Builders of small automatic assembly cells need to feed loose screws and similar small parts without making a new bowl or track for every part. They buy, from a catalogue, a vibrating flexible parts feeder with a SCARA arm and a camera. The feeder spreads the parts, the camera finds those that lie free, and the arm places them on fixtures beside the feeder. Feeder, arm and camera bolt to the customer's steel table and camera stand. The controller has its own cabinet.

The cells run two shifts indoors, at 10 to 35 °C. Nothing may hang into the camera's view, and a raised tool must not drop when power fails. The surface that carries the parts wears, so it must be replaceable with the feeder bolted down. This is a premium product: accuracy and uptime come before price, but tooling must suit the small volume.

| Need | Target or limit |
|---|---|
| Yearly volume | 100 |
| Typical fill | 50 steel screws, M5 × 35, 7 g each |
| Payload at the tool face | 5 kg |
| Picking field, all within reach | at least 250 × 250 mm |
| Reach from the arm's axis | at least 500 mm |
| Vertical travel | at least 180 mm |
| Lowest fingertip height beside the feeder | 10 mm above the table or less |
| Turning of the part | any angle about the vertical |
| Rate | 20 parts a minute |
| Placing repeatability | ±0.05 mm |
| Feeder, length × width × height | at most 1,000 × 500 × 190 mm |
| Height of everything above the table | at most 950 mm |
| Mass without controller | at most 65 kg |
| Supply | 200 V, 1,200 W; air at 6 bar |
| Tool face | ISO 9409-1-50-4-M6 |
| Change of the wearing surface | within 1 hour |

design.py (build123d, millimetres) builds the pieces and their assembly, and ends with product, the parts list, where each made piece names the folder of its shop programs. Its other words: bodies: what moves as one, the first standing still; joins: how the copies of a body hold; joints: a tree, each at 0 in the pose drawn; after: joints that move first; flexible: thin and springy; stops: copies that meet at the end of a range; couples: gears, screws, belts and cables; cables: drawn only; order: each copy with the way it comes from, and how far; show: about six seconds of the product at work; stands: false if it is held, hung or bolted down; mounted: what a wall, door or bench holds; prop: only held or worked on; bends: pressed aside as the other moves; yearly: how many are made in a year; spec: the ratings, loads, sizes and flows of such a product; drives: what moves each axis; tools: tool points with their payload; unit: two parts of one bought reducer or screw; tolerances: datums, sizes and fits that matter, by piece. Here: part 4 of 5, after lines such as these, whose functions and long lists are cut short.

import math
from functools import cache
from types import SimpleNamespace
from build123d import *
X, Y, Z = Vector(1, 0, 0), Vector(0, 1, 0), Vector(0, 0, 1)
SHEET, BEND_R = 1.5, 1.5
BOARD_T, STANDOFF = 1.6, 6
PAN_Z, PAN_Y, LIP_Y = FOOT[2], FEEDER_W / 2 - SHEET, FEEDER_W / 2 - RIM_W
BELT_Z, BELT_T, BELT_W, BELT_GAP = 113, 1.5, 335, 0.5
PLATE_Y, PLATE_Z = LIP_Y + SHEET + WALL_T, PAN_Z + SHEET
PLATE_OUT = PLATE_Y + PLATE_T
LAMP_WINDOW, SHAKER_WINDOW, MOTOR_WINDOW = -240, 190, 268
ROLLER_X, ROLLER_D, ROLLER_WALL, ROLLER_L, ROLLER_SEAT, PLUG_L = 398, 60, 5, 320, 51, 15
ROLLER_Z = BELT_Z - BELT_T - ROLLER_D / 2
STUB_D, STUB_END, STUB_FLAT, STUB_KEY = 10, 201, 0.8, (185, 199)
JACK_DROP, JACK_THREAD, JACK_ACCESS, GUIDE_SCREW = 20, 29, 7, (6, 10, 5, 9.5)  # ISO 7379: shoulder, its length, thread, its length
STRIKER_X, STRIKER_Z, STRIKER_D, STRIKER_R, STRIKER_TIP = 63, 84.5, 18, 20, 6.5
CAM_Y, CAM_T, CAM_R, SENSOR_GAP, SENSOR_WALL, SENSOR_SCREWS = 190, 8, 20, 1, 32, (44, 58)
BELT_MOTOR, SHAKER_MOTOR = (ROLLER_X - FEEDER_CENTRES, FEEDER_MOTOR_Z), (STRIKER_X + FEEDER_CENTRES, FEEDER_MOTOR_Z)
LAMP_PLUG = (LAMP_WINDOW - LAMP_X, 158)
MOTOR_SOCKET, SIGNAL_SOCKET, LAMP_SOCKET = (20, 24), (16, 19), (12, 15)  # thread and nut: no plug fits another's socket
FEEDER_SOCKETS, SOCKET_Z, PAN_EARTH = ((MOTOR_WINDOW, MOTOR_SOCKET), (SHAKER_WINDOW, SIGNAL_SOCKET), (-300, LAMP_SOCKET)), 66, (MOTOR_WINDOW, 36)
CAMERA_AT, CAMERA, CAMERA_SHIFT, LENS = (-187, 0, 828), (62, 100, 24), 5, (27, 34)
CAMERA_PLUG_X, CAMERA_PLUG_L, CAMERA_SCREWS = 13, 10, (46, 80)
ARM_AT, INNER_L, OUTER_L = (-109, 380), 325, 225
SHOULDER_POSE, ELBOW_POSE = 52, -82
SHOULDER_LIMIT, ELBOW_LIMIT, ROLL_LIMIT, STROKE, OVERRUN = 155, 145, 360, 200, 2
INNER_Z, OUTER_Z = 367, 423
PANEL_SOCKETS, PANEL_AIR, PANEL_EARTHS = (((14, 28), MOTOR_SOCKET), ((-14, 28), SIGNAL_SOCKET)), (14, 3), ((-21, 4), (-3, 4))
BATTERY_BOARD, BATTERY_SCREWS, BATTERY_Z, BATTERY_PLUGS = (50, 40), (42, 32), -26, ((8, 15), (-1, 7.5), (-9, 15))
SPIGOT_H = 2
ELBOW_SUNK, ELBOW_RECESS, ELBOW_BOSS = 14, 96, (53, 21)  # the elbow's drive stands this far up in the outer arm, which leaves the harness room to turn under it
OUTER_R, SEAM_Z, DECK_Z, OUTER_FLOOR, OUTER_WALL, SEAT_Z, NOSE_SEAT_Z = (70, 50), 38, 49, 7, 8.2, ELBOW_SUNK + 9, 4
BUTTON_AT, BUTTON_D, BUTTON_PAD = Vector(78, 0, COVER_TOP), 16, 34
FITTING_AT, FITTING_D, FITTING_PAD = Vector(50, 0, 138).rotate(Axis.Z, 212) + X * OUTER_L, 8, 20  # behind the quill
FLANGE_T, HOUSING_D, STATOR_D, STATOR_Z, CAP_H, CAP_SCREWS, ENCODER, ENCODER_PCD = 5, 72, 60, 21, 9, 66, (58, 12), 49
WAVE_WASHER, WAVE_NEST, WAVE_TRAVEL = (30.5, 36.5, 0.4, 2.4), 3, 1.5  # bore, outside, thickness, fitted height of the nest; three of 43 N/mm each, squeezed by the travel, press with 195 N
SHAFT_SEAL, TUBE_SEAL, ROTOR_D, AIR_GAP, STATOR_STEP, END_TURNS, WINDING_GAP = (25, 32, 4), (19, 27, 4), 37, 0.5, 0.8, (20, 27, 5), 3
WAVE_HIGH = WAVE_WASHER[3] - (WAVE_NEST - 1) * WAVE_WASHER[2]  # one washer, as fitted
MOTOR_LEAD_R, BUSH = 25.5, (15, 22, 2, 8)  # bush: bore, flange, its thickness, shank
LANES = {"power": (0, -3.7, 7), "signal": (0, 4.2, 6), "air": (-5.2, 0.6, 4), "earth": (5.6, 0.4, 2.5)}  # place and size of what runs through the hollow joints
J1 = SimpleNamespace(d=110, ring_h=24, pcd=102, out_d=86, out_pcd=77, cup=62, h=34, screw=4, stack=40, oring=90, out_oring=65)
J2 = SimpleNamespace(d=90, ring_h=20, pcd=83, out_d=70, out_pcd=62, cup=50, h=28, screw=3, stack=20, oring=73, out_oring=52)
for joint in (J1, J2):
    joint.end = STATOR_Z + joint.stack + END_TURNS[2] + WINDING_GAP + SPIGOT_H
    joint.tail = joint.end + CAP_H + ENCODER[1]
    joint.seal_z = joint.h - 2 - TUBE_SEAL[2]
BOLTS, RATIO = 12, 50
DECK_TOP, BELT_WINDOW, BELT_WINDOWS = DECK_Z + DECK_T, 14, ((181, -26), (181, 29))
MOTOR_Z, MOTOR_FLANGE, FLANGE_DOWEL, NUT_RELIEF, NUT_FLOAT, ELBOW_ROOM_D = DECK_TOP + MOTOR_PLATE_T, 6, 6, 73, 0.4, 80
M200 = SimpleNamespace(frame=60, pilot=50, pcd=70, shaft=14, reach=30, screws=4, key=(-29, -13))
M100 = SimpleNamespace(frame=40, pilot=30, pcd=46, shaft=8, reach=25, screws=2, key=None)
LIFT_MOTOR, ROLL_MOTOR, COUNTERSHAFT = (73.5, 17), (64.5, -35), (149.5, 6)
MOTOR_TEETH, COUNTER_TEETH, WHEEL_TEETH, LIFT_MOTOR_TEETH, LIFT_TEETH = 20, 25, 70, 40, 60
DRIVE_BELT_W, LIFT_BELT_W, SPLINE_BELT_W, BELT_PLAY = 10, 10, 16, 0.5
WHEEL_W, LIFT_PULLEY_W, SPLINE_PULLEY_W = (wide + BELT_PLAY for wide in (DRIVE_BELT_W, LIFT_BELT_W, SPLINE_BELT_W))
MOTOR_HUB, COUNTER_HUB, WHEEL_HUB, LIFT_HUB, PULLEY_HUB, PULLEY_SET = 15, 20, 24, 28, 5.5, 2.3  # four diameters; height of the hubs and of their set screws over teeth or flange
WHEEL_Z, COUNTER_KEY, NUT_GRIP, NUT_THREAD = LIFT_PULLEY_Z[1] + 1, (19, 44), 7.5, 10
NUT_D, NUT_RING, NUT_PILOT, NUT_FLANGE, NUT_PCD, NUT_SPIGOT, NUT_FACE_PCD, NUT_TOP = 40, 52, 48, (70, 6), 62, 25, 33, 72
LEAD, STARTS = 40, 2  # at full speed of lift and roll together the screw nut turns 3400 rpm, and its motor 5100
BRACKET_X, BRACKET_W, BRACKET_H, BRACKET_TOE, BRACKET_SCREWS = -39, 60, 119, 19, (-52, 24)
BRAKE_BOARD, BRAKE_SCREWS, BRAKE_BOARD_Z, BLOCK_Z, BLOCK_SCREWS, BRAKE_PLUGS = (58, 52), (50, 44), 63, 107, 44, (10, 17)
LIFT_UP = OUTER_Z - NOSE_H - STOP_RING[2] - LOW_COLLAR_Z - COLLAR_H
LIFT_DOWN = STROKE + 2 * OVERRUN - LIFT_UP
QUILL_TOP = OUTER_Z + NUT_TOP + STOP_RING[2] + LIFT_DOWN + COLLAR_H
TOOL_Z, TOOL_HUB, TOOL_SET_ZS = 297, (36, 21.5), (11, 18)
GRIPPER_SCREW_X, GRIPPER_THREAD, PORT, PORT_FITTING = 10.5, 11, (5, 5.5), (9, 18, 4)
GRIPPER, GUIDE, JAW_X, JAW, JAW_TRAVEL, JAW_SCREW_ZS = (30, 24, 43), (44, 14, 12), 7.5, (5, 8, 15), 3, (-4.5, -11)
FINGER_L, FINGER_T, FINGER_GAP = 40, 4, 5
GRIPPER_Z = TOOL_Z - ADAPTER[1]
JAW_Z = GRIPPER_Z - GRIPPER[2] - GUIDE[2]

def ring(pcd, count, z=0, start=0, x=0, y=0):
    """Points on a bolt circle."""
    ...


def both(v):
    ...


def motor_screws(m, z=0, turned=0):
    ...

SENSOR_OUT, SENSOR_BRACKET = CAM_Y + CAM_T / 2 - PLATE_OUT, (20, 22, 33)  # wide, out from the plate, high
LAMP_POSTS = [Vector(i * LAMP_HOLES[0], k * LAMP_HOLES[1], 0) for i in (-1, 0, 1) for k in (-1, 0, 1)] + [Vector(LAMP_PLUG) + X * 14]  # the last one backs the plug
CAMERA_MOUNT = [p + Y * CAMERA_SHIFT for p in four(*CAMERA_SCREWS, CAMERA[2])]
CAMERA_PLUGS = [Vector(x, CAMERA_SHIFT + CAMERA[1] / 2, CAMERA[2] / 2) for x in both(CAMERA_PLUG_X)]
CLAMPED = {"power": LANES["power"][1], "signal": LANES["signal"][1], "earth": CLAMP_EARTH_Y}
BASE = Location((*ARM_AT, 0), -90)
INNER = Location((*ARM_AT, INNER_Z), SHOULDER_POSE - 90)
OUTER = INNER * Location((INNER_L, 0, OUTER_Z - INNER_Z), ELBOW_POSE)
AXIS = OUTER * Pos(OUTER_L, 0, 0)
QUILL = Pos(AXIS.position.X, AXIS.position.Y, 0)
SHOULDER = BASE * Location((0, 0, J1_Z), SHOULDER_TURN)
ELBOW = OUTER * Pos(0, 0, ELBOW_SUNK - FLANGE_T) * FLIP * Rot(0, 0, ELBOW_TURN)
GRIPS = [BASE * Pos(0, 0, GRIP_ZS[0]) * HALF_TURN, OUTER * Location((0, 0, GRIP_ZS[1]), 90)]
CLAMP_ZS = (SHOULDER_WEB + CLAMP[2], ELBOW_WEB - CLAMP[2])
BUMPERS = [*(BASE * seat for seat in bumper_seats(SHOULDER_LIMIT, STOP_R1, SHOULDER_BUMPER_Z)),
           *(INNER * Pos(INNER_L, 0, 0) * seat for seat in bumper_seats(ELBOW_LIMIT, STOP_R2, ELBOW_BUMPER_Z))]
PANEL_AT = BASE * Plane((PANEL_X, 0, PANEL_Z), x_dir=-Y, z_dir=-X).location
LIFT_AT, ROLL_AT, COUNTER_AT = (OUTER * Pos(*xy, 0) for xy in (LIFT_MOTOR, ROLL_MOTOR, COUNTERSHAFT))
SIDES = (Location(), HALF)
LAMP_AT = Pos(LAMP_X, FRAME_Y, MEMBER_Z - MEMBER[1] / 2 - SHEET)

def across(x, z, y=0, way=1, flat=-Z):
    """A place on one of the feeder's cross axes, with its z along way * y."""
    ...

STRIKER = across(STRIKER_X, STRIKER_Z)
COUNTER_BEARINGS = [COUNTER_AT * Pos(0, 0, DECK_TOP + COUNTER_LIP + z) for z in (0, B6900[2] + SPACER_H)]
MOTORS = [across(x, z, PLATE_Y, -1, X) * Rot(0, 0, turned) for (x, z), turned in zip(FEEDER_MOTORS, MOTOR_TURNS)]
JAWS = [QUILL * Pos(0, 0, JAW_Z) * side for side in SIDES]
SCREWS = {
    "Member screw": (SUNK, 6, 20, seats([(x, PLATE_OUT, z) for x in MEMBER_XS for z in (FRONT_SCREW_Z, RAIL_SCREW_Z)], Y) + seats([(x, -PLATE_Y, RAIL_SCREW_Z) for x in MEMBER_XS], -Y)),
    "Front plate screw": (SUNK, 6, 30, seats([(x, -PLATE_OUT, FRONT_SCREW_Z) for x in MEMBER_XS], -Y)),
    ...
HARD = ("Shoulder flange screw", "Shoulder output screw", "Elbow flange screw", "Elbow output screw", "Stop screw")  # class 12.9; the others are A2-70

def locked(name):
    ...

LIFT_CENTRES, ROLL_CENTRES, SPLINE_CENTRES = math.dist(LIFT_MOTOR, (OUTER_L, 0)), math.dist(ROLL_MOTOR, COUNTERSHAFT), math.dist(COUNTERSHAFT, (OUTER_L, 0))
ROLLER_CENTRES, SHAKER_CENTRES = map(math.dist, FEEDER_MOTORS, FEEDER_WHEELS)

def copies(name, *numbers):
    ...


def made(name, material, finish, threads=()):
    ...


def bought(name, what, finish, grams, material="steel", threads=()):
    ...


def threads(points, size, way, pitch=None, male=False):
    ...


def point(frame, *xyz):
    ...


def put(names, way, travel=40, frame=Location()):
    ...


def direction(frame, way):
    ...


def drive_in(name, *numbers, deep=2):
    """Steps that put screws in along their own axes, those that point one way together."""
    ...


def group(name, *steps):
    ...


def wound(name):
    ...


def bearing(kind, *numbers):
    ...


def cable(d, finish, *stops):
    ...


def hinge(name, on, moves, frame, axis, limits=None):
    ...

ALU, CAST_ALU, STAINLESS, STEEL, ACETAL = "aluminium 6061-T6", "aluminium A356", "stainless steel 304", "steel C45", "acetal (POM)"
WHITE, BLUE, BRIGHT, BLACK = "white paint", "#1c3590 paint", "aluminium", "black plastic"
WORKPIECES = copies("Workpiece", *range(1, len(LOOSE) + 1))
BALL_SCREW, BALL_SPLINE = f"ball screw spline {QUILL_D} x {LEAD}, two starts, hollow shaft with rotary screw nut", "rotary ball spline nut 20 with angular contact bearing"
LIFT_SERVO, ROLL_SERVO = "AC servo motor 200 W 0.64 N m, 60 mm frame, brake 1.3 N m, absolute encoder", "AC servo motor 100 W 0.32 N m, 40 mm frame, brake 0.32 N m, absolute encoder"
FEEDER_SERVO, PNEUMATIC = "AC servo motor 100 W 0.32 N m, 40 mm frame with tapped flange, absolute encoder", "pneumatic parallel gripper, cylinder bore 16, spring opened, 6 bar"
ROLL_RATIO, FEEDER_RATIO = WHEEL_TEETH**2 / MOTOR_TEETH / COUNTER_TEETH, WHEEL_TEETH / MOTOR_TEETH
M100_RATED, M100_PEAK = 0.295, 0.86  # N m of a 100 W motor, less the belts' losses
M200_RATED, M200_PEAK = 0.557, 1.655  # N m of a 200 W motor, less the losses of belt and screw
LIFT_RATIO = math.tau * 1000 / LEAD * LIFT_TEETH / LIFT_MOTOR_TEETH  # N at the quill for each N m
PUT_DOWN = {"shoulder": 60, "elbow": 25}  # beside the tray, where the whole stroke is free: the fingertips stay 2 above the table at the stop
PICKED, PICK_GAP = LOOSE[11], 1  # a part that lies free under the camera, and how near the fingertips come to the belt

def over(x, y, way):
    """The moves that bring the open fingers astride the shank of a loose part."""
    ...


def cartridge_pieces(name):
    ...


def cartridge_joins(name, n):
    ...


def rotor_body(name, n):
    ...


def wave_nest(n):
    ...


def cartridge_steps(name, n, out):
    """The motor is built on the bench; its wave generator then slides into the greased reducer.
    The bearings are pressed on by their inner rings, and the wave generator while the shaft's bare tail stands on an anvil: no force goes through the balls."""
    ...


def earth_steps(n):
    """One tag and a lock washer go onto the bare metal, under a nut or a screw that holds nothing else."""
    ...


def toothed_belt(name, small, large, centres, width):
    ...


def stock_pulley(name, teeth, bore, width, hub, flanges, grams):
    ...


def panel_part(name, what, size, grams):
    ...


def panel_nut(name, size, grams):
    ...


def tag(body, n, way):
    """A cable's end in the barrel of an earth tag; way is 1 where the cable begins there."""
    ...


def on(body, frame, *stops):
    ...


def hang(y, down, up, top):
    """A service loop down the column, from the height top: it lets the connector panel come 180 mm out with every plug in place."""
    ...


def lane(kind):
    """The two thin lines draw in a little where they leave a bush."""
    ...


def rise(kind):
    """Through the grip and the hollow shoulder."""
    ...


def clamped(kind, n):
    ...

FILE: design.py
def climb(kind, *ending):
    """Through the hollow elbow and its grip."""
    x, y = lane(kind)
    return [("inner arm", INNER, (INNER_L + x, y, CLAMP_ZS[1] + TRUNK_R), Z), *[("outer arm", GRIPS[1], (*LANES[kind][:2], z), Z) for z in both(3)], *on("outer arm", OUTER, *ending)]


def trunk(kind, finish, start, *ending):
    """It turns into the inner arm and out of it on the radius TRUNK_R, and lies still between the two clamps."""
    y, (high, low) = CLAMPED[kind], CLAMP_ZS
    beam = [((TRUNK_R, y, high), X), *clamped(kind, 0), ((100, y, high), X), ((235, y, low), X), *clamped(kind, 1), ((INNER_L - TRUNK_R, y, low), X)]
    return cable(LANES[kind][2], finish, *start, *rise(kind), *on("inner arm", INNER, *beam), *climb(kind, *ending))


def lead(d, finish, body, frame, *stops):
    return cable(d, finish, *on(body, frame, *stops))


def battery_plug(n):
    return -BATTERY_PLUGS[n][0], BATTERY_Z + BATTERY_PLUGS[n][1], BATTERY_FACE


def brake_plug(side, row):
    return BOARD_X, side * BRAKE_PLUGS[0], BOARD_Z + row * BRAKE_PLUGS[1]


BOARD_X, BOARD_Z, BLOCK_FACE, BLOCK_MID = BRACKET_X - SHEET + STANDOFF + BOARD_T, DECK_Z + BRAKE_BOARD_Z, BRACKET_X + 17, DECK_Z + BLOCK_Z
BATTERY_FACE, SOCKET_Y, WORLD = SHEET - STANDOFF - BOARD_T, PAN_Y - 12, Location()
(ARM_POWER, _), (ARM_SIGNAL, _) = PANEL_SOCKETS
LAMP_SOCKET_X, CHANNEL_Y = FEEDER_SOCKETS[2][0], PLATE_OUT + 6
TO_QUILL = Vector(OUTER_L - FITTING_AT.X, -FITTING_AT.Y, 0)
TRUNK_R, LOOP_Z, COIL_AT, COIL_R = 22, 20, Vector(14, 0, 161), 28
COIL = [(COIL_AT + (X * COIL_R).rotate(Axis.Z, 90 * k) + Z * k, Y.rotate(Axis.Z, 90 * k)) for k in range(8)]
POWER, SIGNAL, EARTH, AIR = "orange rubber", "grey rubber", "green rubber", "clear"

product = {
    "name": "Flexible parts feeder with SCARA robot arm",
    "yearly": 100,
    "pieces": {
        **made("Rear side plate", ALU, BRIGHT), **made("Front side plate", ALU, BRIGHT), **made("Cross member", ALU, BRIGHT), **made("Foot", ALU, "#9a9a9a paint"),
        **made("Keeper rail", ALU, BRIGHT), **made("Plate shoe", ALU, BRIGHT), **made("Skirt", "TPU", "#686868 rubber"), **made("Pan front", STAINLESS, "stainless steel"),
        **made("Slider bed", ACETAL, "white plastic"), **made("Lamp tray", "aluminium 5052-H32", BRIGHT),
        **made("Diffuser bed", "acrylic", "white plastic"),  # opal cast sheet
        **made("Side wall", ACETAL, "#686868 plastic"), **made("End wall", ACETAL, "#686868 plastic"),
        **made("Roller tube", ALU, BRIGHT), **made("Drive journal", STEEL, "steel"), **made("Journal", STEEL, "steel"), **made("Tension block", ALU, BRIGHT),
        **made("Striker shaft", STEEL, "steel"), **made("Striker arm", ALU, BRIGHT), **made("Striker pin", "hardened shaft steel", "steel"), **made("Striker roller", ACETAL, "white plastic"),
        **made("Index cam", "mild steel S235", "blackened steel"), **made("Sensor bracket", STAINLESS, "stainless steel"),
        **made("Pan", STAINLESS, "stainless steel"), **made("End cover", STAINLESS, "stainless steel"), **made("Side cover", STAINLESS, "stainless steel"),
        **made("Lamp board", "FR4", "white plastic"), **made("Battery board", "FR4", "green plastic"), **made("Brake board", "FR4", "green plastic"),
        **made("Base", CAST_ALU, BLUE), **made("Connector panel", STAINLESS, "stainless steel"), **made("Motor cap", ALU, BRIGHT), **made("Cable bridge", STAINLESS, "stainless steel"),
        **cartridge_pieces("Shoulder"), **cartridge_pieces("Elbow"),
        **made("Inner arm", CAST_ALU, WHITE), **made("Shoulder cap", ALU, WHITE), **made("Elbow lid", ALU, WHITE), **made("Clamp saddle", ACETAL, BLACK), **made("Clamp cap", ACETAL, BLACK),
        **made("Outer arm", CAST_ALU, WHITE), **made("Nose", ALU, WHITE), **made("Arm cover", "ABS V0", "white plastic"), **made("Deck", ALU, BRIGHT),
        **made("Belt hatch", ALU, WHITE), **made("Lift motor plate", "mild steel S235", "zinc steel"), **made("Roll motor plate", "mild steel S235", "zinc steel"),
        **made("Counter housing", ALU, BRIGHT), **made("Bearing spacer", ALU, BRIGHT), **made("Countershaft", "alloy steel 42CrMo4", "steel"), **made("Board bracket", STAINLESS, "stainless steel"),
        **made("Stop collar", "stainless steel 303", "stainless steel"), **made("Tool flange", ALU, BRIGHT), **made("Gripper adapter", ALU, BRIGHT), **made("Finger", "tool steel O1", "steel"),
        **bought("Conveyor belt", f"endless polyurethane conveyor belt {BELT_W} x 1780 x 1.5 with two K5 guides, translucent blue", "#1463d8 rubber", 1080, "rubber"),
        **toothed_belt("Roller drive belt", MOTOR_TEETH, WHEEL_TEETH, ROLLER_CENTRES, DRIVE_BELT_W), **toothed_belt("Striker drive belt", MOTOR_TEETH, WHEEL_TEETH, SHAKER_CENTRES, DRIVE_BELT_W),
        **toothed_belt("Lift belt", LIFT_MOTOR_TEETH, LIFT_TEETH, LIFT_CENTRES, LIFT_BELT_W), **toothed_belt("Roll belt", MOTOR_TEETH, WHEEL_TEETH, ROLL_CENTRES, DRIVE_BELT_W),
        **toothed_belt("Spline belt", COUNTER_TEETH, WHEEL_TEETH, SPLINE_CENTRES, SPLINE_BELT_W),
        **stock_pulley("Motor pulley", MOTOR_TEETH, M100.shaft, WHEEL_W, MOTOR_HUB, "two flanges", 10), **stock_pulley("Counter pulley", COUNTER_TEETH, STUB_D, SPLINE_PULLEY_W, COUNTER_HUB, "one flange", 20),
        **stock_pulley("Lift motor pulley", LIFT_MOTOR_TEETH, M200.shaft, LIFT_PULLEY_W, LIFT_HUB, "two flanges", 38), **stock_pulley("Wheel pulley", WHEEL_TEETH, STUB_D, WHEEL_W, WHEEL_HUB, "no flange", 98),
        **bought("Spline pulley", f"timing pulley AT3, {WHEEL_TEETH} teeth, one flange, bore {NUT_SPIGOT} with six screw holes", BRIGHT, 126, "aluminium"),
        **bought("Lift pulley", f"timing pulley AT3, {LIFT_TEETH} teeth, no flange, bore {NUT_SPIGOT} with six screw holes", BRIGHT, 50, "aluminium"),
        **bought("Wheel key", "parallel key DIN 6885 A 3 x 3 x 14", "steel", 0.9), **bought("Countershaft key", "parallel key DIN 6885 A 3 x 3 x 25", "steel", 1.7),
        **bought("Lift motor key", "parallel key DIN 6885 A 5 x 5 x 16", "steel", 2.9),
        **bought("Block screw, thread lock", "shoulder screw ISO 7379 6 x 10, M5", "stainless steel", 6, threads=threads([(0, 0, -GUIDE_SCREW[1])], GUIDE_SCREW[2], Z * -GUIDE_SCREW[3], male=True)),
        **bought("Shaft seal", "radial shaft lip seal 25 x 32 x 4, FKM", "black rubber", 2, "rubber FKM"), **bought("Tube seal", "radial shaft lip seal 19 x 27 x 4, FKM", "black rubber", 2, "rubber FKM"),
        "Wave washer": {"bought": f"wave spring washer 36.5 x 30.5 x 0.4 for a bearing's outer ring, free height {WAVE_HIGH + WAVE_TRAVEL:.1f}, 65 N at {WAVE_HIGH:.1f}", "finish": "blackened steel", "grams": 1, "material": "spring steel", "flexible": True},
        **bought("Tube bush", "nylon cable bush with a rounded mouth, for a 17 mm bore", "white plastic", 0.9, "PA6"),
        **bought("Earth tag", "crimp ring terminal M4, 1.5 mm2, bent 90 degrees", "zinc steel", 0.8, "copper"),
        "Earth stud": {"bought": "STUD M4x12"}, "Earth nut": {"bought": "ISO4032 M4"},
        **bought("Earth washer", "serrated conical lock washer M4, NF E 25-511", "zinc steel", 0.5),
        **bought("Feeder motor", FEEDER_SERVO, "black paint", 400, "aluminium", threads(motor_screws(M100), 4, Z * MOTOR_FLANGE)), **bought("Feeder motor shaft", FEEDER_SERVO, "steel", 21),
        **bought("Lift motor", LIFT_SERVO, "black paint", 1200, "aluminium"), **bought("Lift motor shaft", LIFT_SERVO, "steel", 70),
        **bought("Roll motor", ROLL_SERVO, "black paint", 570, "aluminium"), **bought("Roll motor shaft", ROLL_SERVO, "steel", 21),
        **bought("Encoder", "hollow shaft absolute encoder 58 mm, 17 bit, multi-turn", BLACK, 50, "aluminium"), **bought("Encoder hub", "hollow shaft absolute encoder 58 mm, 17 bit, multi-turn", "steel", 25),
        # Quill, screw nut and spline nut are sold as one matched set
        **bought("Quill", BALL_SCREW, "steel", 490), **bought("Screw nut ring", BALL_SCREW, "steel", 220), **bought("Spline nut ring", BALL_SPLINE, "steel", 300),
        **bought("Screw nut", BALL_SCREW, "steel", 260, threads=threads(ring(NUT_FACE_PCD, 6), 3, Z * NUT_THREAD)), **bought("Spline nut", BALL_SPLINE, "steel", 370, threads=threads(ring(NUT_FACE_PCD, 6), 3, Z * NUT_THREAD)),
        **bought("Blanking plug", "rubber blanking plug for a 6.4 mm hole", "#9a9a9a rubber", 0.3, "rubber"),
        **bought("Grommet", "rubber grommet for a 6 mm hole", "black rubber", 0.2, "rubber"), **bought("Cable grip", "slit rubber grommet for a 20 mm hole and four cables", "black rubber", 1.5, "rubber"),
        **bought("Stop ring", "urethane buffer ring 38 x 21 x 6", "#777777 rubber", 6, "rubber"),
        **bought("Bumper", "urethane buffer pad 14 x 9 x 12, 90 Shore A", "#555555 rubber", 1.8, "rubber"),
        **bought("Gripper body", PNEUMATIC, "#a0a0a0 paint", 100, "aluminium", threads([(x, 0, 0) for x in both(GRIPPER_SCREW_X)], 4, Z * -GRIPPER_THREAD) + threads([(0, 0, 0)], PORT[0], Z * -PORT[1])),
        **bought("Gripper fitting", "rotary push-in fitting M5 with seal, for 4 mm tube", "chrome", 6, "brass", threads([(0, 0, 0)], PORT[0], Z * -PORT_FITTING[2], male=True)),
        **bought("Gripper jaw", PNEUMATIC, "blackened steel", 10, threads=threads([(JAW_X, 0, z) for z in JAW_SCREW_ZS], 3, X * JAW[0])),
        **bought("Camera", "smart camera, Ethernet, 24 V 5 W, C mount", "#a89410 paint", 220, "aluminium", threads([(0, 0, 0)], 25.4, Z * 6, 0.794) + threads(CAMERA_MOUNT, 4, Z * -6)),
        **bought("Lens", "C mount lens 12 mm", "black paint", 60, "aluminium", threads([(0, 0, 0)], 25.4, Z * 4, 0.794, True)),
        **bought("Index sensor", "inductive sensor M8 x 1 with plug, 24 V", "chrome", 12, "brass", threads([(0, 0, 0)], 8, Z * 30, 1, True)), "Sensor nut": {"bought": "ISO4035 M8x1"},
        **panel_part("Arm motor socket", "13 poles, key A, 250 V 10 A", MOTOR_SOCKET, 35), **panel_part("Feeder motor socket", "7 poles, key B, 250 V 10 A", MOTOR_SOCKET, 35),
        **panel_part("Arm signal socket", "8 poles, 30 V 3 A", SIGNAL_SOCKET, 22), **panel_part("Feeder signal socket", "12 poles, 30 V 3 A", SIGNAL_SOCKET, 22),
        **panel_part("Lamp socket", "4 poles, A-coded, 30 V 4 A", LAMP_SOCKET, 13),
        **panel_nut("Motor socket nut", MOTOR_SOCKET, 6), **panel_nut("Signal socket nut", SIGNAL_SOCKET, 4), **panel_nut("Lamp socket nut", LAMP_SOCKET, 3),
        **bought("Air fitting", "bulkhead push-in fitting for 4 mm tube", "chrome", 6, "brass", threads([(0, 0, 0)], FITTING_D, Z * -12, 0.75, True)),
        **bought("Fitting nut", "panel nut M8 x 0.75", "chrome", 1, "brass", threads([(0, 0, 0)], FITTING_D, Z * 3, 0.75)),
        **bought("Brake release button", "push button 16 mm, 24 V 3 A", "#b8b8b8 plastic", 10, "PC", threads([(0, 0, 0)], BUTTON_D, Z * -14, 1, True)),
        **bought("Button nut", "panel nut M16 x 1", "chrome", 3, "brass", threads([(0, 0, 0)], BUTTON_D, Z * 3, 1)),
        **bought("Power block", "keyed motor connector block, 4 plugs, 250 V 10 A", BLACK, 22, "PA6", threads(ring(BLOCK_SCREWS, 2), 3, Z * 8)),
        **{f"{kind} bearing {side} ring": {"bought": f"BEARING {number}"} for kind, number in (("Feeder", 6902), ("Rotor", 6805), ("Counter", 6900)) for side in ("inner", "outer")},  # sealed, with C3 clearance
        **{name: {"bought": "CLINCH M4"} for name in ("Pan nut", "End cover nut")},  # these, the studs and the standoffs of the hardened grade, for stainless sheet
        "Standoff": {"bought": f"STANDOFF M3x{STANDOFF}"}, **{f"{name} dowel": {"bought": "ISO2338 4x12"} for name in ("Deck", "Joint", "Frame")}, "Rail dowel": {"bought": "ISO2338 4x18"},
        **bought("Flange dowel", "diamond locating pin 6 x 10 with a collar and a press-in shank, hardened", "steel", 2),
        "Workpiece": {"bought": "bulk part being fed, 5 x 35 with head", "finish": "zinc steel", "material": "steel", "grams": 7, "prop": True},
        **{locked(name): {"bought": f"{standard} M{size}x{length}", "finish": "blackened steel" if name in HARD else "stainless steel"} for name, (standard, size, length, _) in SCREWS.items()},
    },
    "bodies": {
        "frame": ["Base-1"],
        "shoulder rotor": rotor_body("Shoulder", 1),
        "inner arm": ["Inner arm-1", "Shoulder cap-1", "Elbow lid-1", "Shoulder circular spline-1", "Elbow circular spline-1", "Shoulder guard tube-1", "Elbow guard tube-1", *copies("Stop screw", 1),
                      *copies("Bumper", 3, 4), "Shoulder output O-ring-1", "Elbow output O-ring-1", *copies("Arm earth screw", 1, 2), *copies("Earth washer", 4, 5), *copies("Earth tag", 4, 5),
                      *copies("Tube bush", 1, 2, 3, 4), *copies("Joint dowel", 3, 4), *copies("Clamp saddle", 1, 2), *copies("Clamp cap", 1, 2),
                      *[c for name in ("Shoulder output screw", "Elbow output screw", "Shoulder cap screw", "Elbow lid screw", "Clamp screw") for c in copies(name)]],
        "elbow rotor": rotor_body("Elbow", 2),
        "outer arm": [*[f"{name}-1" for name in ("Outer arm", "Nose", "Arm cover", "Deck", "Elbow motor housing", "Elbow stator", "Elbow flexspline", "Elbow O-ring", "Spline nut ring", "Screw nut ring",
                                                 "Lift motor", "Lift motor plate", "Roll motor", "Roll motor plate", "Lift belt", "Roll belt", "Spline belt", "Counter housing", "Bearing spacer",
                                                 "Board bracket", "Brake board", "Power block", "Brake release button", "Button nut", "Stop ring", "Belt hatch", "Blanking plug")],
                      "Shaft seal-2", *wave_nest(2), "Joint dowel-2", "Earth tag-6", "Earth washer-6",
                      "Motor cap-2", "Encoder-2", "Grommet-2", "Cable bridge-2", "Cable grip-2", *copies("Arm earth screw", 3), *copies("Stop screw", 2), "Air fitting-2", "Fitting nut-2", *copies("Rotor bearing outer ring", 3, 4), *copies("Counter bearing outer ring", 1, 2),
                      *copies("Deck dowel", 1, 2), *copies("Encoder screw", 3, 4), *[c for name in ("Motor cap screw", "Standoff", "Board screw") for c in copies(name, 5, 6, 7, 8)],
                      *[c for name in ("Elbow flange screw", "Nose screw", "Nut flange screw", "Deck screw", "Lift motor screw", "Roll motor screw", "Motor plate screw",
                                       "Counter housing screw", "Bracket screw", "Power block screw", "Cover screw", "Hatch screw") for c in copies(name)]],
        "lift motor": ["Lift motor shaft-1", "Lift motor key-1", "Lift motor pulley-1", *copies("Drive set screw", 1)],
        "screw nut": ["Screw nut-1", "Lift pulley-1", "Stop ring-2", *copies("Lift pulley screw")],
        "roll motor": ["Roll motor shaft-1", "Motor pulley-3", *copies("Pulley set screw", 3)],
        "countershaft": ["Countershaft-1", "Countershaft key-1", "Wheel pulley-3", *copies("Wheel set screw", 3), "Counter pulley-1", *copies("Drive set screw", 2), *copies("Counter bearing inner ring", 1, 2)],
        "spline nut": ["Spline nut-1", "Spline pulley-1", *copies("Spline pulley screw")],
        "quill": ["Quill-1", "Tool flange-1", "Flange dowel-1", "Gripper adapter-1", "Gripper body-1", "Gripper fitting-1", *copies("Stop collar", 1, 2),
                  *[c for name in ("Collar screw", "Flange set screw", "Adapter screw", "Gripper screw") for c in copies(name)]],
        "right jaw": ["Gripper jaw-1", "Finger-1", *copies("Finger screw", 1, 2)],
        "left jaw": ["Gripper jaw-2", "Finger-2", *copies("Finger screw", 3, 4)],
        "belt motor": ["Feeder motor shaft-1", "Motor pulley-1", *copies("Pulley set screw", 1)],
        "drive roller": ["Roller tube-1", "Drive journal-1", "Journal-1", "Wheel pulley-1", "Wheel key-1", *copies("Wheel set screw", 1), *copies("Feeder bearing inner ring", 1, 2)],
        "idler roller": ["Roller tube-2", *copies("Journal", 2, 3), *copies("Feeder bearing inner ring", 5, 6)],
        "shaker motor": ["Feeder motor shaft-2", "Motor pulley-2", *copies("Pulley set screw", 2)],
        "striker": ["Striker shaft-1", "Wheel pulley-2", "Wheel key-2", *copies("Wheel set screw", 2), "Index cam-1", *copies("Cam set screw", 1), *copies("Striker arm", 1, 2), *copies("Striker pin", 1, 2),
                    *copies("Striker set screw"), *copies("Feeder bearing inner ring", 3, 4)],
        "first beater": ["Striker roller-1"],
        "second beater": ["Striker roller-2"],
    },
    "joins": [
        *cartridge_joins("Shoulder", 1), *cartridge_joins("Elbow", 2),
        *[[journal, f"Roller tube-{n}", "press"] for journal, n in (("Drive journal-1", 1), ("Journal-1", 1), ("Journal-2", 2), ("Journal-3", 2))],
        *[[f"Feeder bearing inner ring-{n}", shaft, "press"] for n, shaft in enumerate(("Drive journal-1", "Journal-1", "Striker shaft-1", "Striker shaft-1", "Journal-2", "Journal-3"), 1)],
        # A pin at its smallest only slides into its seats, and their floors hold it
        *[[pin, arm, "press"] for pin in copies("Striker pin", 1, 2) for arm in copies("Striker arm", 1, 2)],
        *[[f"Pan nut-{n}", "Pan-1" if n < 6 else "Pan front-1", "press"] for n in range(1, 11)], *[[f"End cover nut-{n}", f"End cover-{(n + 3) // 4}", "press"] for n in range(1, 9)],
        ["Earth stud-1", "Pan-1", "press"], *[[stud, "Connector panel-1", "press"] for stud in copies("Earth stud", 2, 3)], *[[f"Skirt-{n}", f"Side wall-{n}", "snap"] for n in (1, 2)],
        *[[f"Standoff-{n}", sheet, "press"] for n, sheet in enumerate(["Connector panel-1"] * 4 + ["Board bracket-1"] * 4 + ["Lamp tray-1"] * len(LAMP_POSTS), 1)],
        *[[f"{kind} dowel-{n}", member, "press"] for kind in ("Frame", "Rail") for n, member in enumerate(copies("Cross member", 1, 5), 1)],
        *[[pin, "Rear side plate-1", "press"] for pin in copies("Frame dowel", 3, 4)],
        *[[f"Counter bearing {side} ring-{n}", seat, "press"] for n in (1, 2) for side, seat in (("inner", "Countershaft-1"), ("outer", "Counter housing-1"))],
        *[[pin, "Outer arm-1", "press"] for pin in copies("Deck dowel", 1, 2)], ["Flange dowel-1", "Gripper adapter-1", "press"],
        *[[pad, "Base-1" if n < 2 else "Inner arm-1", "glue"] for n, pad in enumerate(copies("Bumper", 1, 2, 3, 4))],
        ["Blanking plug-1", "Arm cover-1", "snap"], ["Stop ring-1", "Nose-1", "glue"], ["Stop ring-2", "Screw nut-1", "glue"], *[[collar, "Quill-1", "clamp"] for collar in copies("Stop collar", 1, 2)],
        *[[part, "Conveyor belt-1", "rests"] for part in WORKPIECES],
    ],

    "joints": [
        # The controller ends these two ranges, and brakes before it; a little further on, a stop screw meets a bumper on a cast lug
        hinge("shoulder", "frame", "inner arm", INNER, Z, [limit - SHOULDER_POSE for limit in both(SHOULDER_LIMIT)]),
        hinge("elbow", "inner arm", "outer arm", OUTER, Z, [limit - ELBOW_POSE for limit in both(ELBOW_LIMIT)]),
        hinge("roll", "outer arm", "spline nut", AXIS, Z, both(ROLL_LIMIT)),
        # The controller uses the middle 200 mm. No latch holds the lift: over the feeder, the controller keeps it from going down through the belt
        {"name": "lift", "type": "slide", "on": "spline nut", "moves": "quill", "at": point(AXIS, 0, 0, 0), "axis": [0, 0, 1], "range": [-LIFT_DOWN, LIFT_UP], "after": PUT_DOWN},
        # One piston moves both jaws together
        *[{"name": jaw, "type": "slide", "on": "quill", "moves": jaw, "at": point(at, JAW_X, 0, 6), "axis": direction(at, -X), "range": [0, JAW_TRAVEL]} for jaw, at in zip(("right jaw", "left jaw"), JAWS)],
        hinge("shoulder rotor", "frame", "shoulder rotor", SHOULDER, Z), hinge("elbow rotor", "outer arm", "elbow rotor", ELBOW, Z),
        hinge("screw nut", "outer arm", "screw nut", AXIS * Pos(0, 0, DECK_TOP), Z), hinge("lift motor", "outer arm", "lift motor", LIFT_AT * Pos(0, 0, MOTOR_Z), Z),
        hinge("countershaft", "outer arm", "countershaft", COUNTER_BEARINGS[0], Z), hinge("roll motor", "outer arm", "roll motor", ROLL_AT * Pos(0, 0, MOTOR_Z), Z),
        hinge("belt", "frame", "drive roller", across(ROLLER_X, ROLLER_Z), Y), hinge("idler", "frame", "idler roller", across(-ROLLER_X, ROLLER_Z), Y),
        hinge("belt motor", "frame", "belt motor", MOTORS[0], Y), hinge("shaker", "frame", "striker", STRIKER, Y), hinge("shaker motor", "frame", "shaker motor", MOTORS[1], Y),
        *[hinge(name, "striker", name, STRIKER * Pos(0, y, 0), Y) for name, y in zip(("first beater", "second beater"), both(STRIKER_R))],
    ],
    "stops": [{"joint": "lift", "at": LIFT_UP, "between": ["Stop collar-1", "Stop ring-1"]}, {"joint": "lift", "at": -LIFT_DOWN, "between": ["Stop collar-2", "Stop ring-2"]},
              *[{"joint": jaw, "at": at, "between": [f"Gripper jaw-{n}", "Gripper body-1"]} for n, jaw in enumerate(("right jaw", "left jaw"), 1) for at in (0, JAW_TRAVEL)]],
    "couples": [
        {"follows": "shoulder rotor", "drive": "shoulder", "ratio": RATIO + 1, "between": ["Shoulder wave generator-1", "Shoulder circular spline-1"], "unit": True},
        {"follows": "elbow rotor", "drive": "elbow", "ratio": -RATIO - 1, "between": ["Elbow wave generator-1", "Elbow circular spline-1"], "unit": True},
        # The screw nut turns with the roll as well, or the quill would climb its own thread
        {"follows": "screw nut", "drive": "lift", "ratio": -360 / LEAD, "between": ["Screw nut-1", "Quill-1"], "unit": True},
        {"follows": "lift motor", "drive": "screw nut", "between": ["Lift motor pulley-1", "Lift pulley-1"], "belt": "Lift belt-1"},
        {"follows": "countershaft", "drive": "roll", "between": ["Counter pulley-1", "Spline pulley-1"], "belt": "Spline belt-1"},
        {"follows": "roll motor", "drive": "countershaft", "between": ["Motor pulley-3", "Wheel pulley-3"], "belt": "Roll belt-1"},
        {"follows": "belt motor", "drive": "belt", "between": ["Motor pulley-1", "Wheel pulley-1"], "belt": "Roller drive belt-1"},
        {"follows": "idler", "drive": "belt", "between": ["Roller tube-2", "Roller tube-1"], "belt": "Conveyor belt-1"},
        {"follows": "shaker motor", "drive": "shaker", "between": ["Motor pulley-2", "Wheel pulley-2"], "belt": "Striker drive belt-1"},
    ],
    "bends": [["Conveyor belt-1", roller] for roller in copies("Striker roller", 1, 2)],
    "drives": [
        {"joint": "shoulder", "by": ["Shoulder stator-1", "Shoulder rotor-1"], "rated": 48, "peak": 127, "speed": 450},
        {"joint": "elbow", "by": ["Elbow stator-1", "Elbow rotor-1"], "rated": 25, "peak": 73, "speed": 720},
        {"joint": "lift", "by": ["Lift motor-1", "Lift motor shaft-1"], "rated": round(M200_RATED * LIFT_RATIO), "peak": round(M200_PEAK * LIFT_RATIO), "speed": 2000, "brake": True, "with": "roll"},
        {"joint": "roll", "by": ["Roll motor-1", "Roll motor shaft-1"], "rated": round(M100_RATED * ROLL_RATIO, 1), "peak": round(M100_PEAK * ROLL_RATIO, 1), "speed": 2400, "brake": True},
        *[{"joint": jaw, "by": ["Gripper body-1", f"Gripper jaw-{n}"], "rated": 30, "peak": 36, "speed": 60} for n, jaw in enumerate(("right jaw", "left jaw"), 1)],
        {"joint": "belt", "by": ["Feeder motor-1", "Feeder motor shaft-1"], "rated": round(M100_RATED * FEEDER_RATIO, 2), "peak": round(M100_PEAK * FEEDER_RATIO, 1), "speed": 750},
        {"joint": "shaker", "by": ["Feeder motor-2", "Feeder motor shaft-2"], "rated": round(M100_RATED * FEEDER_RATIO, 2), "peak": round(M100_PEAK * FEEDER_RATIO, 1), "speed": 4500},
    ],
    "tools": [{"on": "Tool flange-1", "at": point(QUILL, 0, 0, TOOL_Z), "payload_kg": 5}],
    # The controller stands in its own cabinet, with the six servo amplifiers, the fuses of all rails, the gripper's valve and the two-channel stop circuit. When the stop button is pressed,
    # the guard round the cell is opened or the mains fail, it drops the brakes at once and cuts the amplifiers 50 ms later; till then they brake the axes from their DC links.
    # Motor rail, 200 V three-phase from the amplifiers: shoulder 2.8 A (8.5 peak), elbow and lift 1.6 A (5), roll, belt and shaker 0.9 A (2.8). 0.3 mm2 cores, 10 A plugs.
    #   The arm motor socket feeds the shoulder stator and the power trunk; the power block shares the trunk out to the elbow, lift and roll motors. The feeder motor socket feeds the belt and shaker motors.
    # 5 V, 0.6 A for the encoders: arm signal socket, battery board (3.6 V back-up cell behind a diode and a resistor), shoulder encoder and signal trunk, brake board, elbow, lift and roll encoders.
    #   The signal trunk has 2.5 mm plugs at both ends, which fit none of the 2 mm sockets. The feeder signal socket takes the feeder's two encoders, and the index sensor with its 24 V, 10 mA.
    # 24 V, 0.7 A for the lift and roll brakes: signal trunk and brake board, switched by the controller's brake output (a relay contact with no diode across it) or the release button.
    #   On the brake board a 33 V suppressor in series with each freewheel diode brings the coils' current down, so that the brakes close in about 20 ms.
    # 24 V, 0.7 A for the backlight: lamp socket and lamp board. The camera takes 24 V and Ethernet at its own sockets.
    # Earth: from the feeder motor socket to a stud inside the pan; from the arm motor socket to a stud inside the connector panel; from a second stud there to a screw in the inner arm,
    #   and from a second screw there to one on the deck. Each terminal holds one ring tag under a lock washer. Each motor's cable has an earth core.
    # Air, 6 bar: base fitting, tube through both joints, cover fitting, clear tube down the quill to a rotary fitting in the gripper; the valve vents it to open the jaws.
    # Cables and tubes
    # The two trunks are bundles of greased fine-wire cores. At each joint they twist over some 200 mm between a cable grip and a clamp, through a guard tube that is bushed at both ends;
    # from clamp to clamp, and from each grip to its plug, they lie still in a braided sleeve.
    "cables": [
        trunk("power", POWER, [("frame", PANEL_AT, (*ARM_POWER, -10.5), -Z), *hang(-14, -41, 5, 126)], ((BLOCK_FACE + 3, 5.8, BLOCK_MID), (-4, 1, 0)), ((BLOCK_FACE, 6.5, BLOCK_MID), (-4, 1, 0))),
        trunk("signal", SIGNAL, [("frame", PANEL_AT, battery_plug(1), -Z), ("frame", BASE, (-58, -1, 105.5), X), *hang(0, -38, 2, 85)],
              ((-6, -20, 153.5), (-1, -6, 0)), ((-11, -40, 132.5), -Z), ((-13, -20, BOARD_Z), Y), ((BOARD_X, 0, BOARD_Z), -X)),
        # In the outer arm, the air tube's loop and the button lead's coil let the cover be lifted off the quill with both still connected
        cable(4, AIR, ("frame", PANEL_AT, (*PANEL_AIR, -10.5), -Z), ("frame", BASE, (-47, -23.5, 108), -Z), *hang(-26, -32, 20, 66)[1:], *rise("air"),
              *on("inner arm", INNER, ((16.5, 0.6, 19), X), *clamped("air", 0), ((72, -4, 20), X), ((130, -12, 20), X), ((225, -12, 20), X), *clamped("air", 1), ((INNER_L - 16.5, 0.6, 20), X)),
              *climb("air", ((13, -9, 148), X), ((48, -11.5, 143), X), ((92, -11.5, 143), X), ((111, 7, 140), (0, 4, -1)), ((113, 36, 106), -Z), ((116, 0, 70), -Y), ((119, -36, 106), Z),
                     ((138, -30, 126), X), ((168, -26.5, 111), X), (FITTING_AT - Z * 12, Z))),
        # The earth wire passes the clamp before it turns back to its terminal, so that no twist reaches the crimp
        cable(2.5, EARTH, *tag("frame", 2, 1), *hang(20, -41, -9, 106), *rise("earth"),
              *on("inner arm", INNER, ((-3.5, 0.4, 15), Z), ((9, 10, 28), X), *clamped("earth", 0), ((57, 19, 28), Y), ((48, 28, 28), -X), ((25, 21, 35.5), -X)), *tag("inner arm", 4, -1)),
        cable(2.5, EARTH, *tag("inner arm", 5, 1), *on("inner arm", INNER, ((-20, 28, 35.5), Y), ((-7, 40, 33), X), ((70, 36, 22), X), *clamped("earth", 1), ((INNER_L - 8, 10, 11), X), ((INNER_L + 3.5, 0.4, 24), Z)),
              *climb("earth", ((1, 15, 143), Y), ((10, 38, 118), -Z)), *tag("outer arm", 6, -1)),
        # This tube stands beside the quill and rolls over into its bore as it goes up and down
        cable(4, AIR, ("outer arm", OUTER, FITTING_AT + Z, Z), ("outer arm", OUTER, (FITTING_AT.X, FITTING_AT.Y, QUILL_TOP - OUTER_Z), Z),
              ("outer arm", OUTER, (FITTING_AT.X + TO_QUILL.X / 2, FITTING_AT.Y / 2, QUILL_TOP - OUTER_Z + TO_QUILL.length / 2), TO_QUILL),
              ("quill", QUILL, (0, 0, QUILL_TOP), -Z), ("quill", QUILL, (0, 0, GRIPPER_Z + 6), -Z)),
        cable(2.5, EARTH, ("frame", PANEL_AT, (ARM_POWER[0] - 6, ARM_POWER[1] - 4, -10.5), -Z), ("frame", PANEL_AT, (6.5, 14, -20), -Y), *tag("frame", 3, -1)),
        cable(2.5, EARTH, ("frame", WORLD, (MOTOR_WINDOW, SOCKET_Y, SOCKET_Z - 6), -Y), ("frame", WORLD, (MOTOR_WINDOW + 4, CHANNEL_Y, SOCKET_Z - 18), (1, 0, -3)), *tag("frame", 1, -1)),
        lead(4, SIGNAL, "frame", PANEL_AT, ((*ARM_SIGNAL, -10.5), -Z), ((-9, 8, -30), -Y), (battery_plug(0), Z)),
        cable(3, SIGNAL, ("frame", PANEL_AT, battery_plug(2), -Z), *hang(-7, -44, -18, 90), *[("frame", SHOULDER, (15, -20, -J1.tail - drop), Z) for drop in (50, 0)]),
        cable(4, POWER, ("frame", PANEL_AT, (ARM_POWER[0] + 6, ARM_POWER[1], -10.5), -Z), *hang(-20, -41, -11, 126), ("frame", BASE, (-11, -20, 60), Z), *[("frame", SHOULDER, (MOTOR_LEAD_R, 0, z), Z) for z in (-J1.tail - 70, SPIGOT_H + WINDING_GAP - J1.end)]),
        cable(4, POWER, *on("outer arm", OUTER, ((BLOCK_FACE, -19.5, BLOCK_MID), X), ((-9, -21, 142), -Z)), *[("outer arm", ELBOW, (MOTOR_LEAD_R, 0, z), Z) for z in (-J2.tail - 30, SPIGOT_H + WINDING_GAP - J2.end)]),
        lead(4, POWER, "outer arm", OUTER, ((BLOCK_FACE, 19.5, BLOCK_MID), X), ((LIFT_MOTOR[0] - M200.frame / 2, 26, 128), X)),
        lead(4, POWER, "outer arm", OUTER, ((BLOCK_FACE, -6.5, BLOCK_MID), X), ((0, -6.5, 157), X), ((20, -20, 147), (1, -1, -1)), ((ROLL_MOTOR[0] - M100.frame / 2, -34, 126), X)),
        lead(4, SIGNAL, "outer arm", OUTER, (brake_plug(1, 1), X), ((6, 12, 115), X), ((28, 14, 131), (1, 0, 2)), ((LIFT_MOTOR[0] - 23, LIFT_MOTOR[1], 147), X)),
        lead(4, SIGNAL, "outer arm", OUTER, (brake_plug(-1, 1), X), ((2, -17, 116), (3, -1, 0)), ((26, -32, 133), (1, -1, 2)), ((ROLL_MOTOR[0] - 18, ROLL_MOTOR[1], 146), X)),
        lead(3, SIGNAL, "outer arm", OUTER, (brake_plug(1, -1), X), ((-20, 15, ELBOW_SUNK - FLANGE_T + J2.tail), -Z)),
        lead(3, "black rubber", "outer arm", OUTER, (brake_plug(-1, -1), X), ((0, -16, 95), X), ((30, -17, 124), Z), ((36, -17, 148), (1, 1, 4)), *COIL, (BUTTON_AT - (BUTTON_D / 2, 0, 12), X)),
        # Each feeder motor takes one lead straight from the socket behind its window, and one by the channel between pan and side plate
        lead(4, POWER, "frame", WORLD, ((MOTOR_WINDOW + 4, SOCKET_Y, SOCKET_Z), -Y), ((MOTOR_WINDOW + 6, PLATE_Y, SOCKET_Z + 4), -Y), ((BELT_MOTOR[0] - 20, 145, ROLLER_Z), X)),
        lead(4, SIGNAL, "frame", WORLD, ((SHAKER_WINDOW - 3, SOCKET_Y, SOCKET_Z), -Y), ((SHAKER_WINDOW - 4, PLATE_Y, SOCKET_Z + 4), -Y), ((SHAKER_MOTOR[0] + 18, 113, ROLLER_Z), -X)),
        lead(4, POWER, "frame", WORLD, ((MOTOR_WINDOW - 4, SOCKET_Y, SOCKET_Z), -Y), ((MOTOR_WINDOW - 20, CHANNEL_Y - 2, SOCKET_Z + 4), (-4, 0, 1)), ((SHAKER_WINDOW + 22, CHANNEL_Y - 1, 90), -X),
             ((SHAKER_WINDOW + 4, PLATE_Y, 90), -Y), ((SHAKER_MOTOR[0] + 20, 145, ROLLER_Z + 6), -X)),
        lead(4, SIGNAL, "frame", WORLD, ((SHAKER_WINDOW + 3, SOCKET_Y, SOCKET_Z), -Y), ((SHAKER_WINDOW + 19, CHANNEL_Y - 2, SOCKET_Z + 4), (4, 0, 1)), ((MOTOR_WINDOW - 36, CHANNEL_Y + 4, 80), (4, 0, 1)), ((MOTOR_WINDOW - 22, CHANNEL_Y + 2, 84), X),
             ((MOTOR_WINDOW - 4, PLATE_Y, 84), -Y), ((BELT_MOTOR[0] - 18, 113, ROLLER_Z), X)),
        cable(4, "black rubber", ("frame", WORLD, (LAMP_SOCKET_X, SOCKET_Y, SOCKET_Z), -Y), ("frame", WORLD, (LAMP_SOCKET_X + 16, CHANNEL_Y - 2, SOCKET_Z + 6), (2, 0, 1)),
              ("frame", WORLD, (LAMP_WINDOW - 18, CHANNEL_Y + 2, 92), X), ("frame", WORLD, (LAMP_WINDOW, PLATE_Y + 3, 88), -Y), ("frame", LAMP_AT, (*LAMP_PLUG, STANDOFF + BOARD_T), -Z)),
        lead(3, "black rubber", "frame", WORLD, ((STRIKER_X, -PLATE_OUT - SENSOR_OUT, STRIKER_Z + CAM_R + SENSOR_GAP + 30), Z), ((STRIKER_X + 16, -197, 152), X), ((SHAKER_WINDOW - 20, -200, 96), (2, 0, -1)),
             ((SHAKER_WINDOW + 8, -PLATE_Y, 80), Y), ((SHAKER_WINDOW + 14, 0, 80), Y), ((SHAKER_WINDOW + 6, PLATE_Y, 76), Y), ((SHAKER_WINDOW, SOCKET_Y, SOCKET_Z + 4), Y)),
        *[lead(5, "black rubber", "frame", Pos(*CAMERA_AT), *[(p + Y * (CAMERA_PLUG_L + out), Y) for out in (0, 40)]) for p in CAMERA_PLUGS],  # as far as the stand
    ],
    "order": [
        {"put": ["Rear side plate-1"]}, put(copies("Frame dowel", 3, 4), -Y, 10),
        *[group(f"member {n}", f"Cross member-{n}", put(f"Frame dowel-{k}", Y, 10), put(f"Rail dowel-{k}", -Y, 10)) for n, k in ((1, 1), (5, 2))],
        put("@member 1", -Y), put("@member 5", -Y), put(copies("Cross member", 2, 3, 4), -Y), *drive_in("Member screw", *range(1, 11)),
        group("lamp", "Lamp tray-1", put(copies("Standoff", *range(9, 19)), -Z, 10), put("Lamp board-1", Z, 20), *drive_in("Board screw", *range(9, 19))), put("@lamp", -Z), *drive_in("Lamp screw"),
        group("striker", "Striker shaft-1", put("Striker arm-1", Y, 100), *drive_in("Striker set screw", 1), put(copies("Striker pin", 1, 2), -Y), put(copies("Striker roller", 1, 2), -Y, 320),
              put("Striker arm-2", -Y, 100), *drive_in("Striker set screw", 2), put(bearing("Feeder", 3), Y), put("Wheel key-2", -Z, 30)), put("@striker", -Y),
        group("drive roller", "Roller tube-1", put("Drive journal-1", Y), put("Journal-1", -Y), put(bearing("Feeder", 1), Y), put("Wheel key-1", -Z, 30)), put("@drive roller", -Y),
        put("Tension block-1", Y), put(["Block screw, thread lock-1", "Block screw, thread lock-2"], Y, 22), *drive_in("Jack screw", 2),
        group("idler roller", "Roller tube-2", put("Journal-2", Y), put("Journal-3", -Y), put(bearing("Feeder", 5), Y)), put("@idler roller", -Y),
        # The front bearings are pressed on by their inner rings, while each shaft's rear end stands on an anvil
        put("Keeper rail-1", -Y), *drive_in("Member screw", *range(11, 16)), put(bearing("Feeder", 2, 4, 6), -Y), put(copies("Wheel pulley", 1, 2), Y), *drive_in("Wheel set screw", 1, 2),
        # Each motor is drawn back in its slots with a spring balance, and its screws are tightened beside the taut belt; later a key reaches them through the pan
        *[step for n, belt in enumerate(("Roller drive belt-1", "Striker drive belt-1"), 1) for step in (
            group(f"feeder motor {n}", [f"Feeder motor-{n}", f"Feeder motor shaft-{n}"], put(f"Motor pulley-{n}", Y), *drive_in("Pulley set screw", n)),
            {"put": [f"@feeder motor {n}"], "path": [[0, -40, 0], [0, 0, 70]]}, wound(belt), *drive_in("Feeder motor screw", 2 * n - 1, 2 * n))],
        put(["Slider bed-1", "Diffuser bed-1"], Z), *drive_in("Bed screw"), put(copies("Plate shoe", 1, 2), -Z), *drive_in("Shoe screw", 1, 2),
        group("pan", "Pan-1", put(copies("Pan nut", 1, 2, 3, 4, 5), -Y, 10), put("Earth stud-1", Y, 15),
              put(["Feeder motor socket-1", "Feeder signal socket-1", "Lamp socket-1"], Y), put(["Motor socket nut-1", "Signal socket nut-1", "Lamp socket nut-1"], -Y, 20), *earth_steps(1)),
        put("@pan", -Z, 160), put(copies("Plate shoe", 3, 4), -Y, 60), put(copies("Foot", 1, 2, 3, 4), -Z), *drive_in("Foot screw"),
        # From here the feeder stands on its feet, and these are the steps of a belt change: the frame stays on the rear plate, so that arm and camera keep their calibration.
        # With the idler drawn in, the slack belt slides over the keeper rail; the front plate follows with its tension block, end walls and sensor as one unit.
        wound("Conveyor belt-1"),
        group("sensor", "Index sensor-1", put("Sensor nut-1", Z)),
        group("front", "Front side plate-1", put("Tension block-2", -Y), put(["Block screw, thread lock-3", "Block screw, thread lock-4"], -Y, 22), *drive_in("Jack screw", 1),
              put(copies("End wall", 1, 2), Y), *drive_in("End wall screw"), put("Sensor bracket-1", -Y), *drive_in("Sensor bracket screw"), put("@sensor", Z),
              {"put": ["Sensor nut-2"], "path": [[0, 0, -13], [0, -30, 0]]}),
        put("@front", -Y, 390), *drive_in("Front plate screw"), *drive_in("Shoe screw", 3, 4), put("Index cam-1", -Y), *drive_in("Cam set screw"),
        group("pan front", "Pan front-1", put(copies("Pan nut", 6, 7, 8, 9, 10), Y, 10)),
        *[step for n, side in enumerate(SIDES, 1) for step in (
            group(f"end cover {n}", f"End cover-{n}", put(copies("End cover nut", 4 * n - 3, 4 * n - 2), -Y, 10, side), put(copies("End cover nut", 4 * n - 1, 4 * n), Y, 10, side)), put(f"@end cover {n}", X, 50, side))],
        put("@pan front", -Y), *drive_in("Pan screw"),
        *[step for n, side in enumerate(SIDES, 1) for step in (group(f"side wall {n}", f"Side wall-{n}", put(f"Skirt-{n}", -Y, 10, side)), put(f"@side wall {n}", Z, 60))],
        put(copies("Side cover", 1, 2), Z, 100), *drive_in("Lip screw"), *drive_in("Band screw"),
        put("Base-1", Z), *[put(f"Bumper-{n}", Z, 15, BUMPERS[n - 1]) for n in (1, 2)],
        *cartridge_steps("Shoulder", 1, Z), put("@Shoulder motor", Z, 190), put(["Shoulder flexspline-1", "Shoulder circular spline-1"], Z), *drive_in("Shoulder flange screw"),
        group("inner arm", "Inner arm-1", put("Shoulder guard tube-1", Z, 170), put("Elbow guard tube-1", -Z, 145), put("Joint dowel-3", -Z), put("Joint dowel-4", Z), put("Tube bush-1", Z), put("Tube bush-2", -Z),
              *drive_in("Stop screw", 1), *[put(f"Bumper-{n}", Z, 15, BUMPERS[n - 1]) for n in (3, 4)],
              put("Shoulder output O-ring-1", -Z), put("Elbow output O-ring-1", Z)),
        put("@inner arm", Z, 140), *drive_in("Shoulder output screw"),
        put(["Elbow flexspline-1", "Elbow circular spline-1"], Z, 120), *drive_in("Elbow output screw", deep=30), *cartridge_steps("Elbow", 2, -Z), put("@Elbow motor", Z, 120),
        group("outer arm", "Outer arm-1", *drive_in("Stop screw", 2), put(copies("Deck dowel", 1, 2), Z), put(["Spline nut ring-1", "Spline nut-1"], -Z), put("Nose-1", -Z, 60), *drive_in("Nose screw"),
              put("Stop ring-1", -Z), put("Spline pulley-1", Z, 50), *drive_in("Spline pulley screw")),
        put("@outer arm", Z, 200), *drive_in("Elbow flange screw"),
        # The spline belt is laid into the open tub, on the flange of its large pulley
        put("Spline belt-1", Z, 50),
        group("lift motor", ["Lift motor-1", "Lift motor shaft-1"], put("Lift motor plate-1", -Z), *drive_in("Lift motor screw"), put("Lift motor key-1", X, 30, OUTER), put("Lift motor pulley-1", -Z), *drive_in("Drive set screw", 1)),
        group("roll motor", ["Roll motor-1", "Roll motor shaft-1"], put("Roll motor plate-1", -Z), *drive_in("Roll motor screw"), put("Motor pulley-3", -Z), *drive_in("Pulley set screw", 3)),
        group("countershaft", "Countershaft-1", put(bearing("Counter", 2), -Z, 90), put("Bearing spacer-1", -Z, 85), put(bearing("Counter", 1), -Z, 60), put("Counter housing-1", -Z, 90),
              put("Countershaft key-1", X, 30, OUTER)),
        group("deck", "Deck-1", put(["Screw nut ring-1", "Screw nut-1", "Quill-1"], Z, 200), *drive_in("Nut flange screw"), put("Lift pulley-1", -Z, 170), *drive_in("Lift pulley screw"), put("Stop ring-2", Z, 240),
              put("@countershaft", Z, 60), *drive_in("Counter housing screw"), put("Wheel pulley-3", -Z, 45), *drive_in("Wheel set screw", 3), put("Counter pulley-1", -Z), *drive_in("Drive set screw", 2),
              put("@lift motor", Z), put("@roll motor", Z), *drive_in("Motor plate screw"), wound("Roll belt-1"), wound("Lift belt-1")),
        # The deck comes down with the countershaft slid toward the quill, and a finger through the hatch leads the slack belt onto the small pulley, which has no flange below.
        # The nut flange screws are tightened last, after the quill has been run through both nuts.
        put("@deck", Z, 190), *drive_in("Deck screw"), put("Belt hatch-1", -Z), *drive_in("Hatch screw"),
        group("bracket", "Board bracket-1", put(copies("Standoff", 5, 6, 7, 8), -X, 10, OUTER), put("Brake board-1", X, 20, OUTER), *drive_in("Board screw", 5, 6, 7, 8),
              put("Power block-1", X, 20, OUTER), *drive_in("Power block screw")), put("@bracket", Z), *drive_in("Bracket screw"),
        {"put": ["Tube bush-3"], "path": [[0, 0, -20], [0, 30, 0], [0, 0, -85], [0, 80, 0]]}, {"put": ["Tube bush-4"], "path": [[0, 0, 20], direction(OUTER, (0, -60, 0))]},
        put("Clamp saddle-1", Z), put("Clamp saddle-2", -Z),
        # The harness is drawn in here with bare contacts, which are then clicked into their plugs; the slit grips are closed round it and pushed into the bridges
        {"put": ["Cable grip-1"], "path": [[0, 0, -55], [0, 110, 0]]}, put("Cable grip-2", Z, 10), put("Clamp cap-1", Z), put("Clamp cap-2", -Z), *drive_in("Clamp screw", deep=10),
        *earth_steps(4), *earth_steps(5), *earth_steps(6),
        group("panel", "Connector panel-1", put([*copies("Standoff", 1, 2, 3, 4), *copies("Earth stud", 2, 3)], Y, 15), put(["Arm motor socket-1", "Arm signal socket-1", "Air fitting-1"], Y),
              put(["Motor socket nut-2", "Signal socket nut-2", "Fitting nut-1"], -Y, 20), *earth_steps(2), *earth_steps(3), put("Battery board-1", -Y, 20), *drive_in("Board screw", 1, 2, 3, 4)),
        put("@panel", Y), *drive_in("Panel screw"),
        put("Shoulder cap-1", Z), *drive_in("Shoulder cap screw"), put("Elbow lid-1", -Z), *drive_in("Elbow lid screw"),
        group("cover", "Arm cover-1", put(["Brake release button-1", "Air fitting-2", "Blanking plug-1"], Z, 20), put(["Button nut-1", "Fitting nut-2"], -Z, 20)), put("@cover", Z, 270), *drive_in("Cover screw"),
        put("Stop collar-2", Z), put("Stop collar-1", -Z, 50), *drive_in("Collar screw"), put("Tool flange-1", -Z), *drive_in("Flange set screw"),
        group("gripper", ["Gripper body-1", *copies("Gripper jaw", 1, 2)], put("Gripper fitting-1", Z), put("Gripper adapter-1", Z), *drive_in("Gripper screw"), put("Flange dowel-1", Z, 15),
              put("Finger-1", X), put("Finger-2", -X), *drive_in("Finger screw")),
        put("@gripper", -Z, 25), *drive_in("Adapter screw", deep=70),
        put("Camera-1", Z), put("Lens-1", -Z), put(WORKPIECES, Z, 58),
    ],
    "show": [
        {"move": {"shaker": 720, "belt": 180}, "seconds": 1, "steady": True},
        {"move": over(*PICKED), "seconds": 0.7},
        {"move": {"lift": BELT_Z + PICK_GAP + FINGER_L - JAW_Z}, "seconds": 0.4},
        {"move": {"right jaw": 2.5, "left jaw": 2.5}, "seconds": 0.2},
        {"move": {"lift": LIFT_UP - OVERRUN}, "seconds": 0.4},
        {"move": {**PUT_DOWN, "roll": 200, "shaker": 1440}, "seconds": 1.1},
        {"move": {"lift": -180}, "seconds": 0.5},
        {"move": {"right jaw": 0, "left jaw": 0}, "seconds": 0.2},
        {"move": {"lift": 0}, "seconds": 0.5},
        {"move": {"shoulder": 0, "elbow": 0, "roll": 0, "belt": 0}, "seconds": 1},
    ],
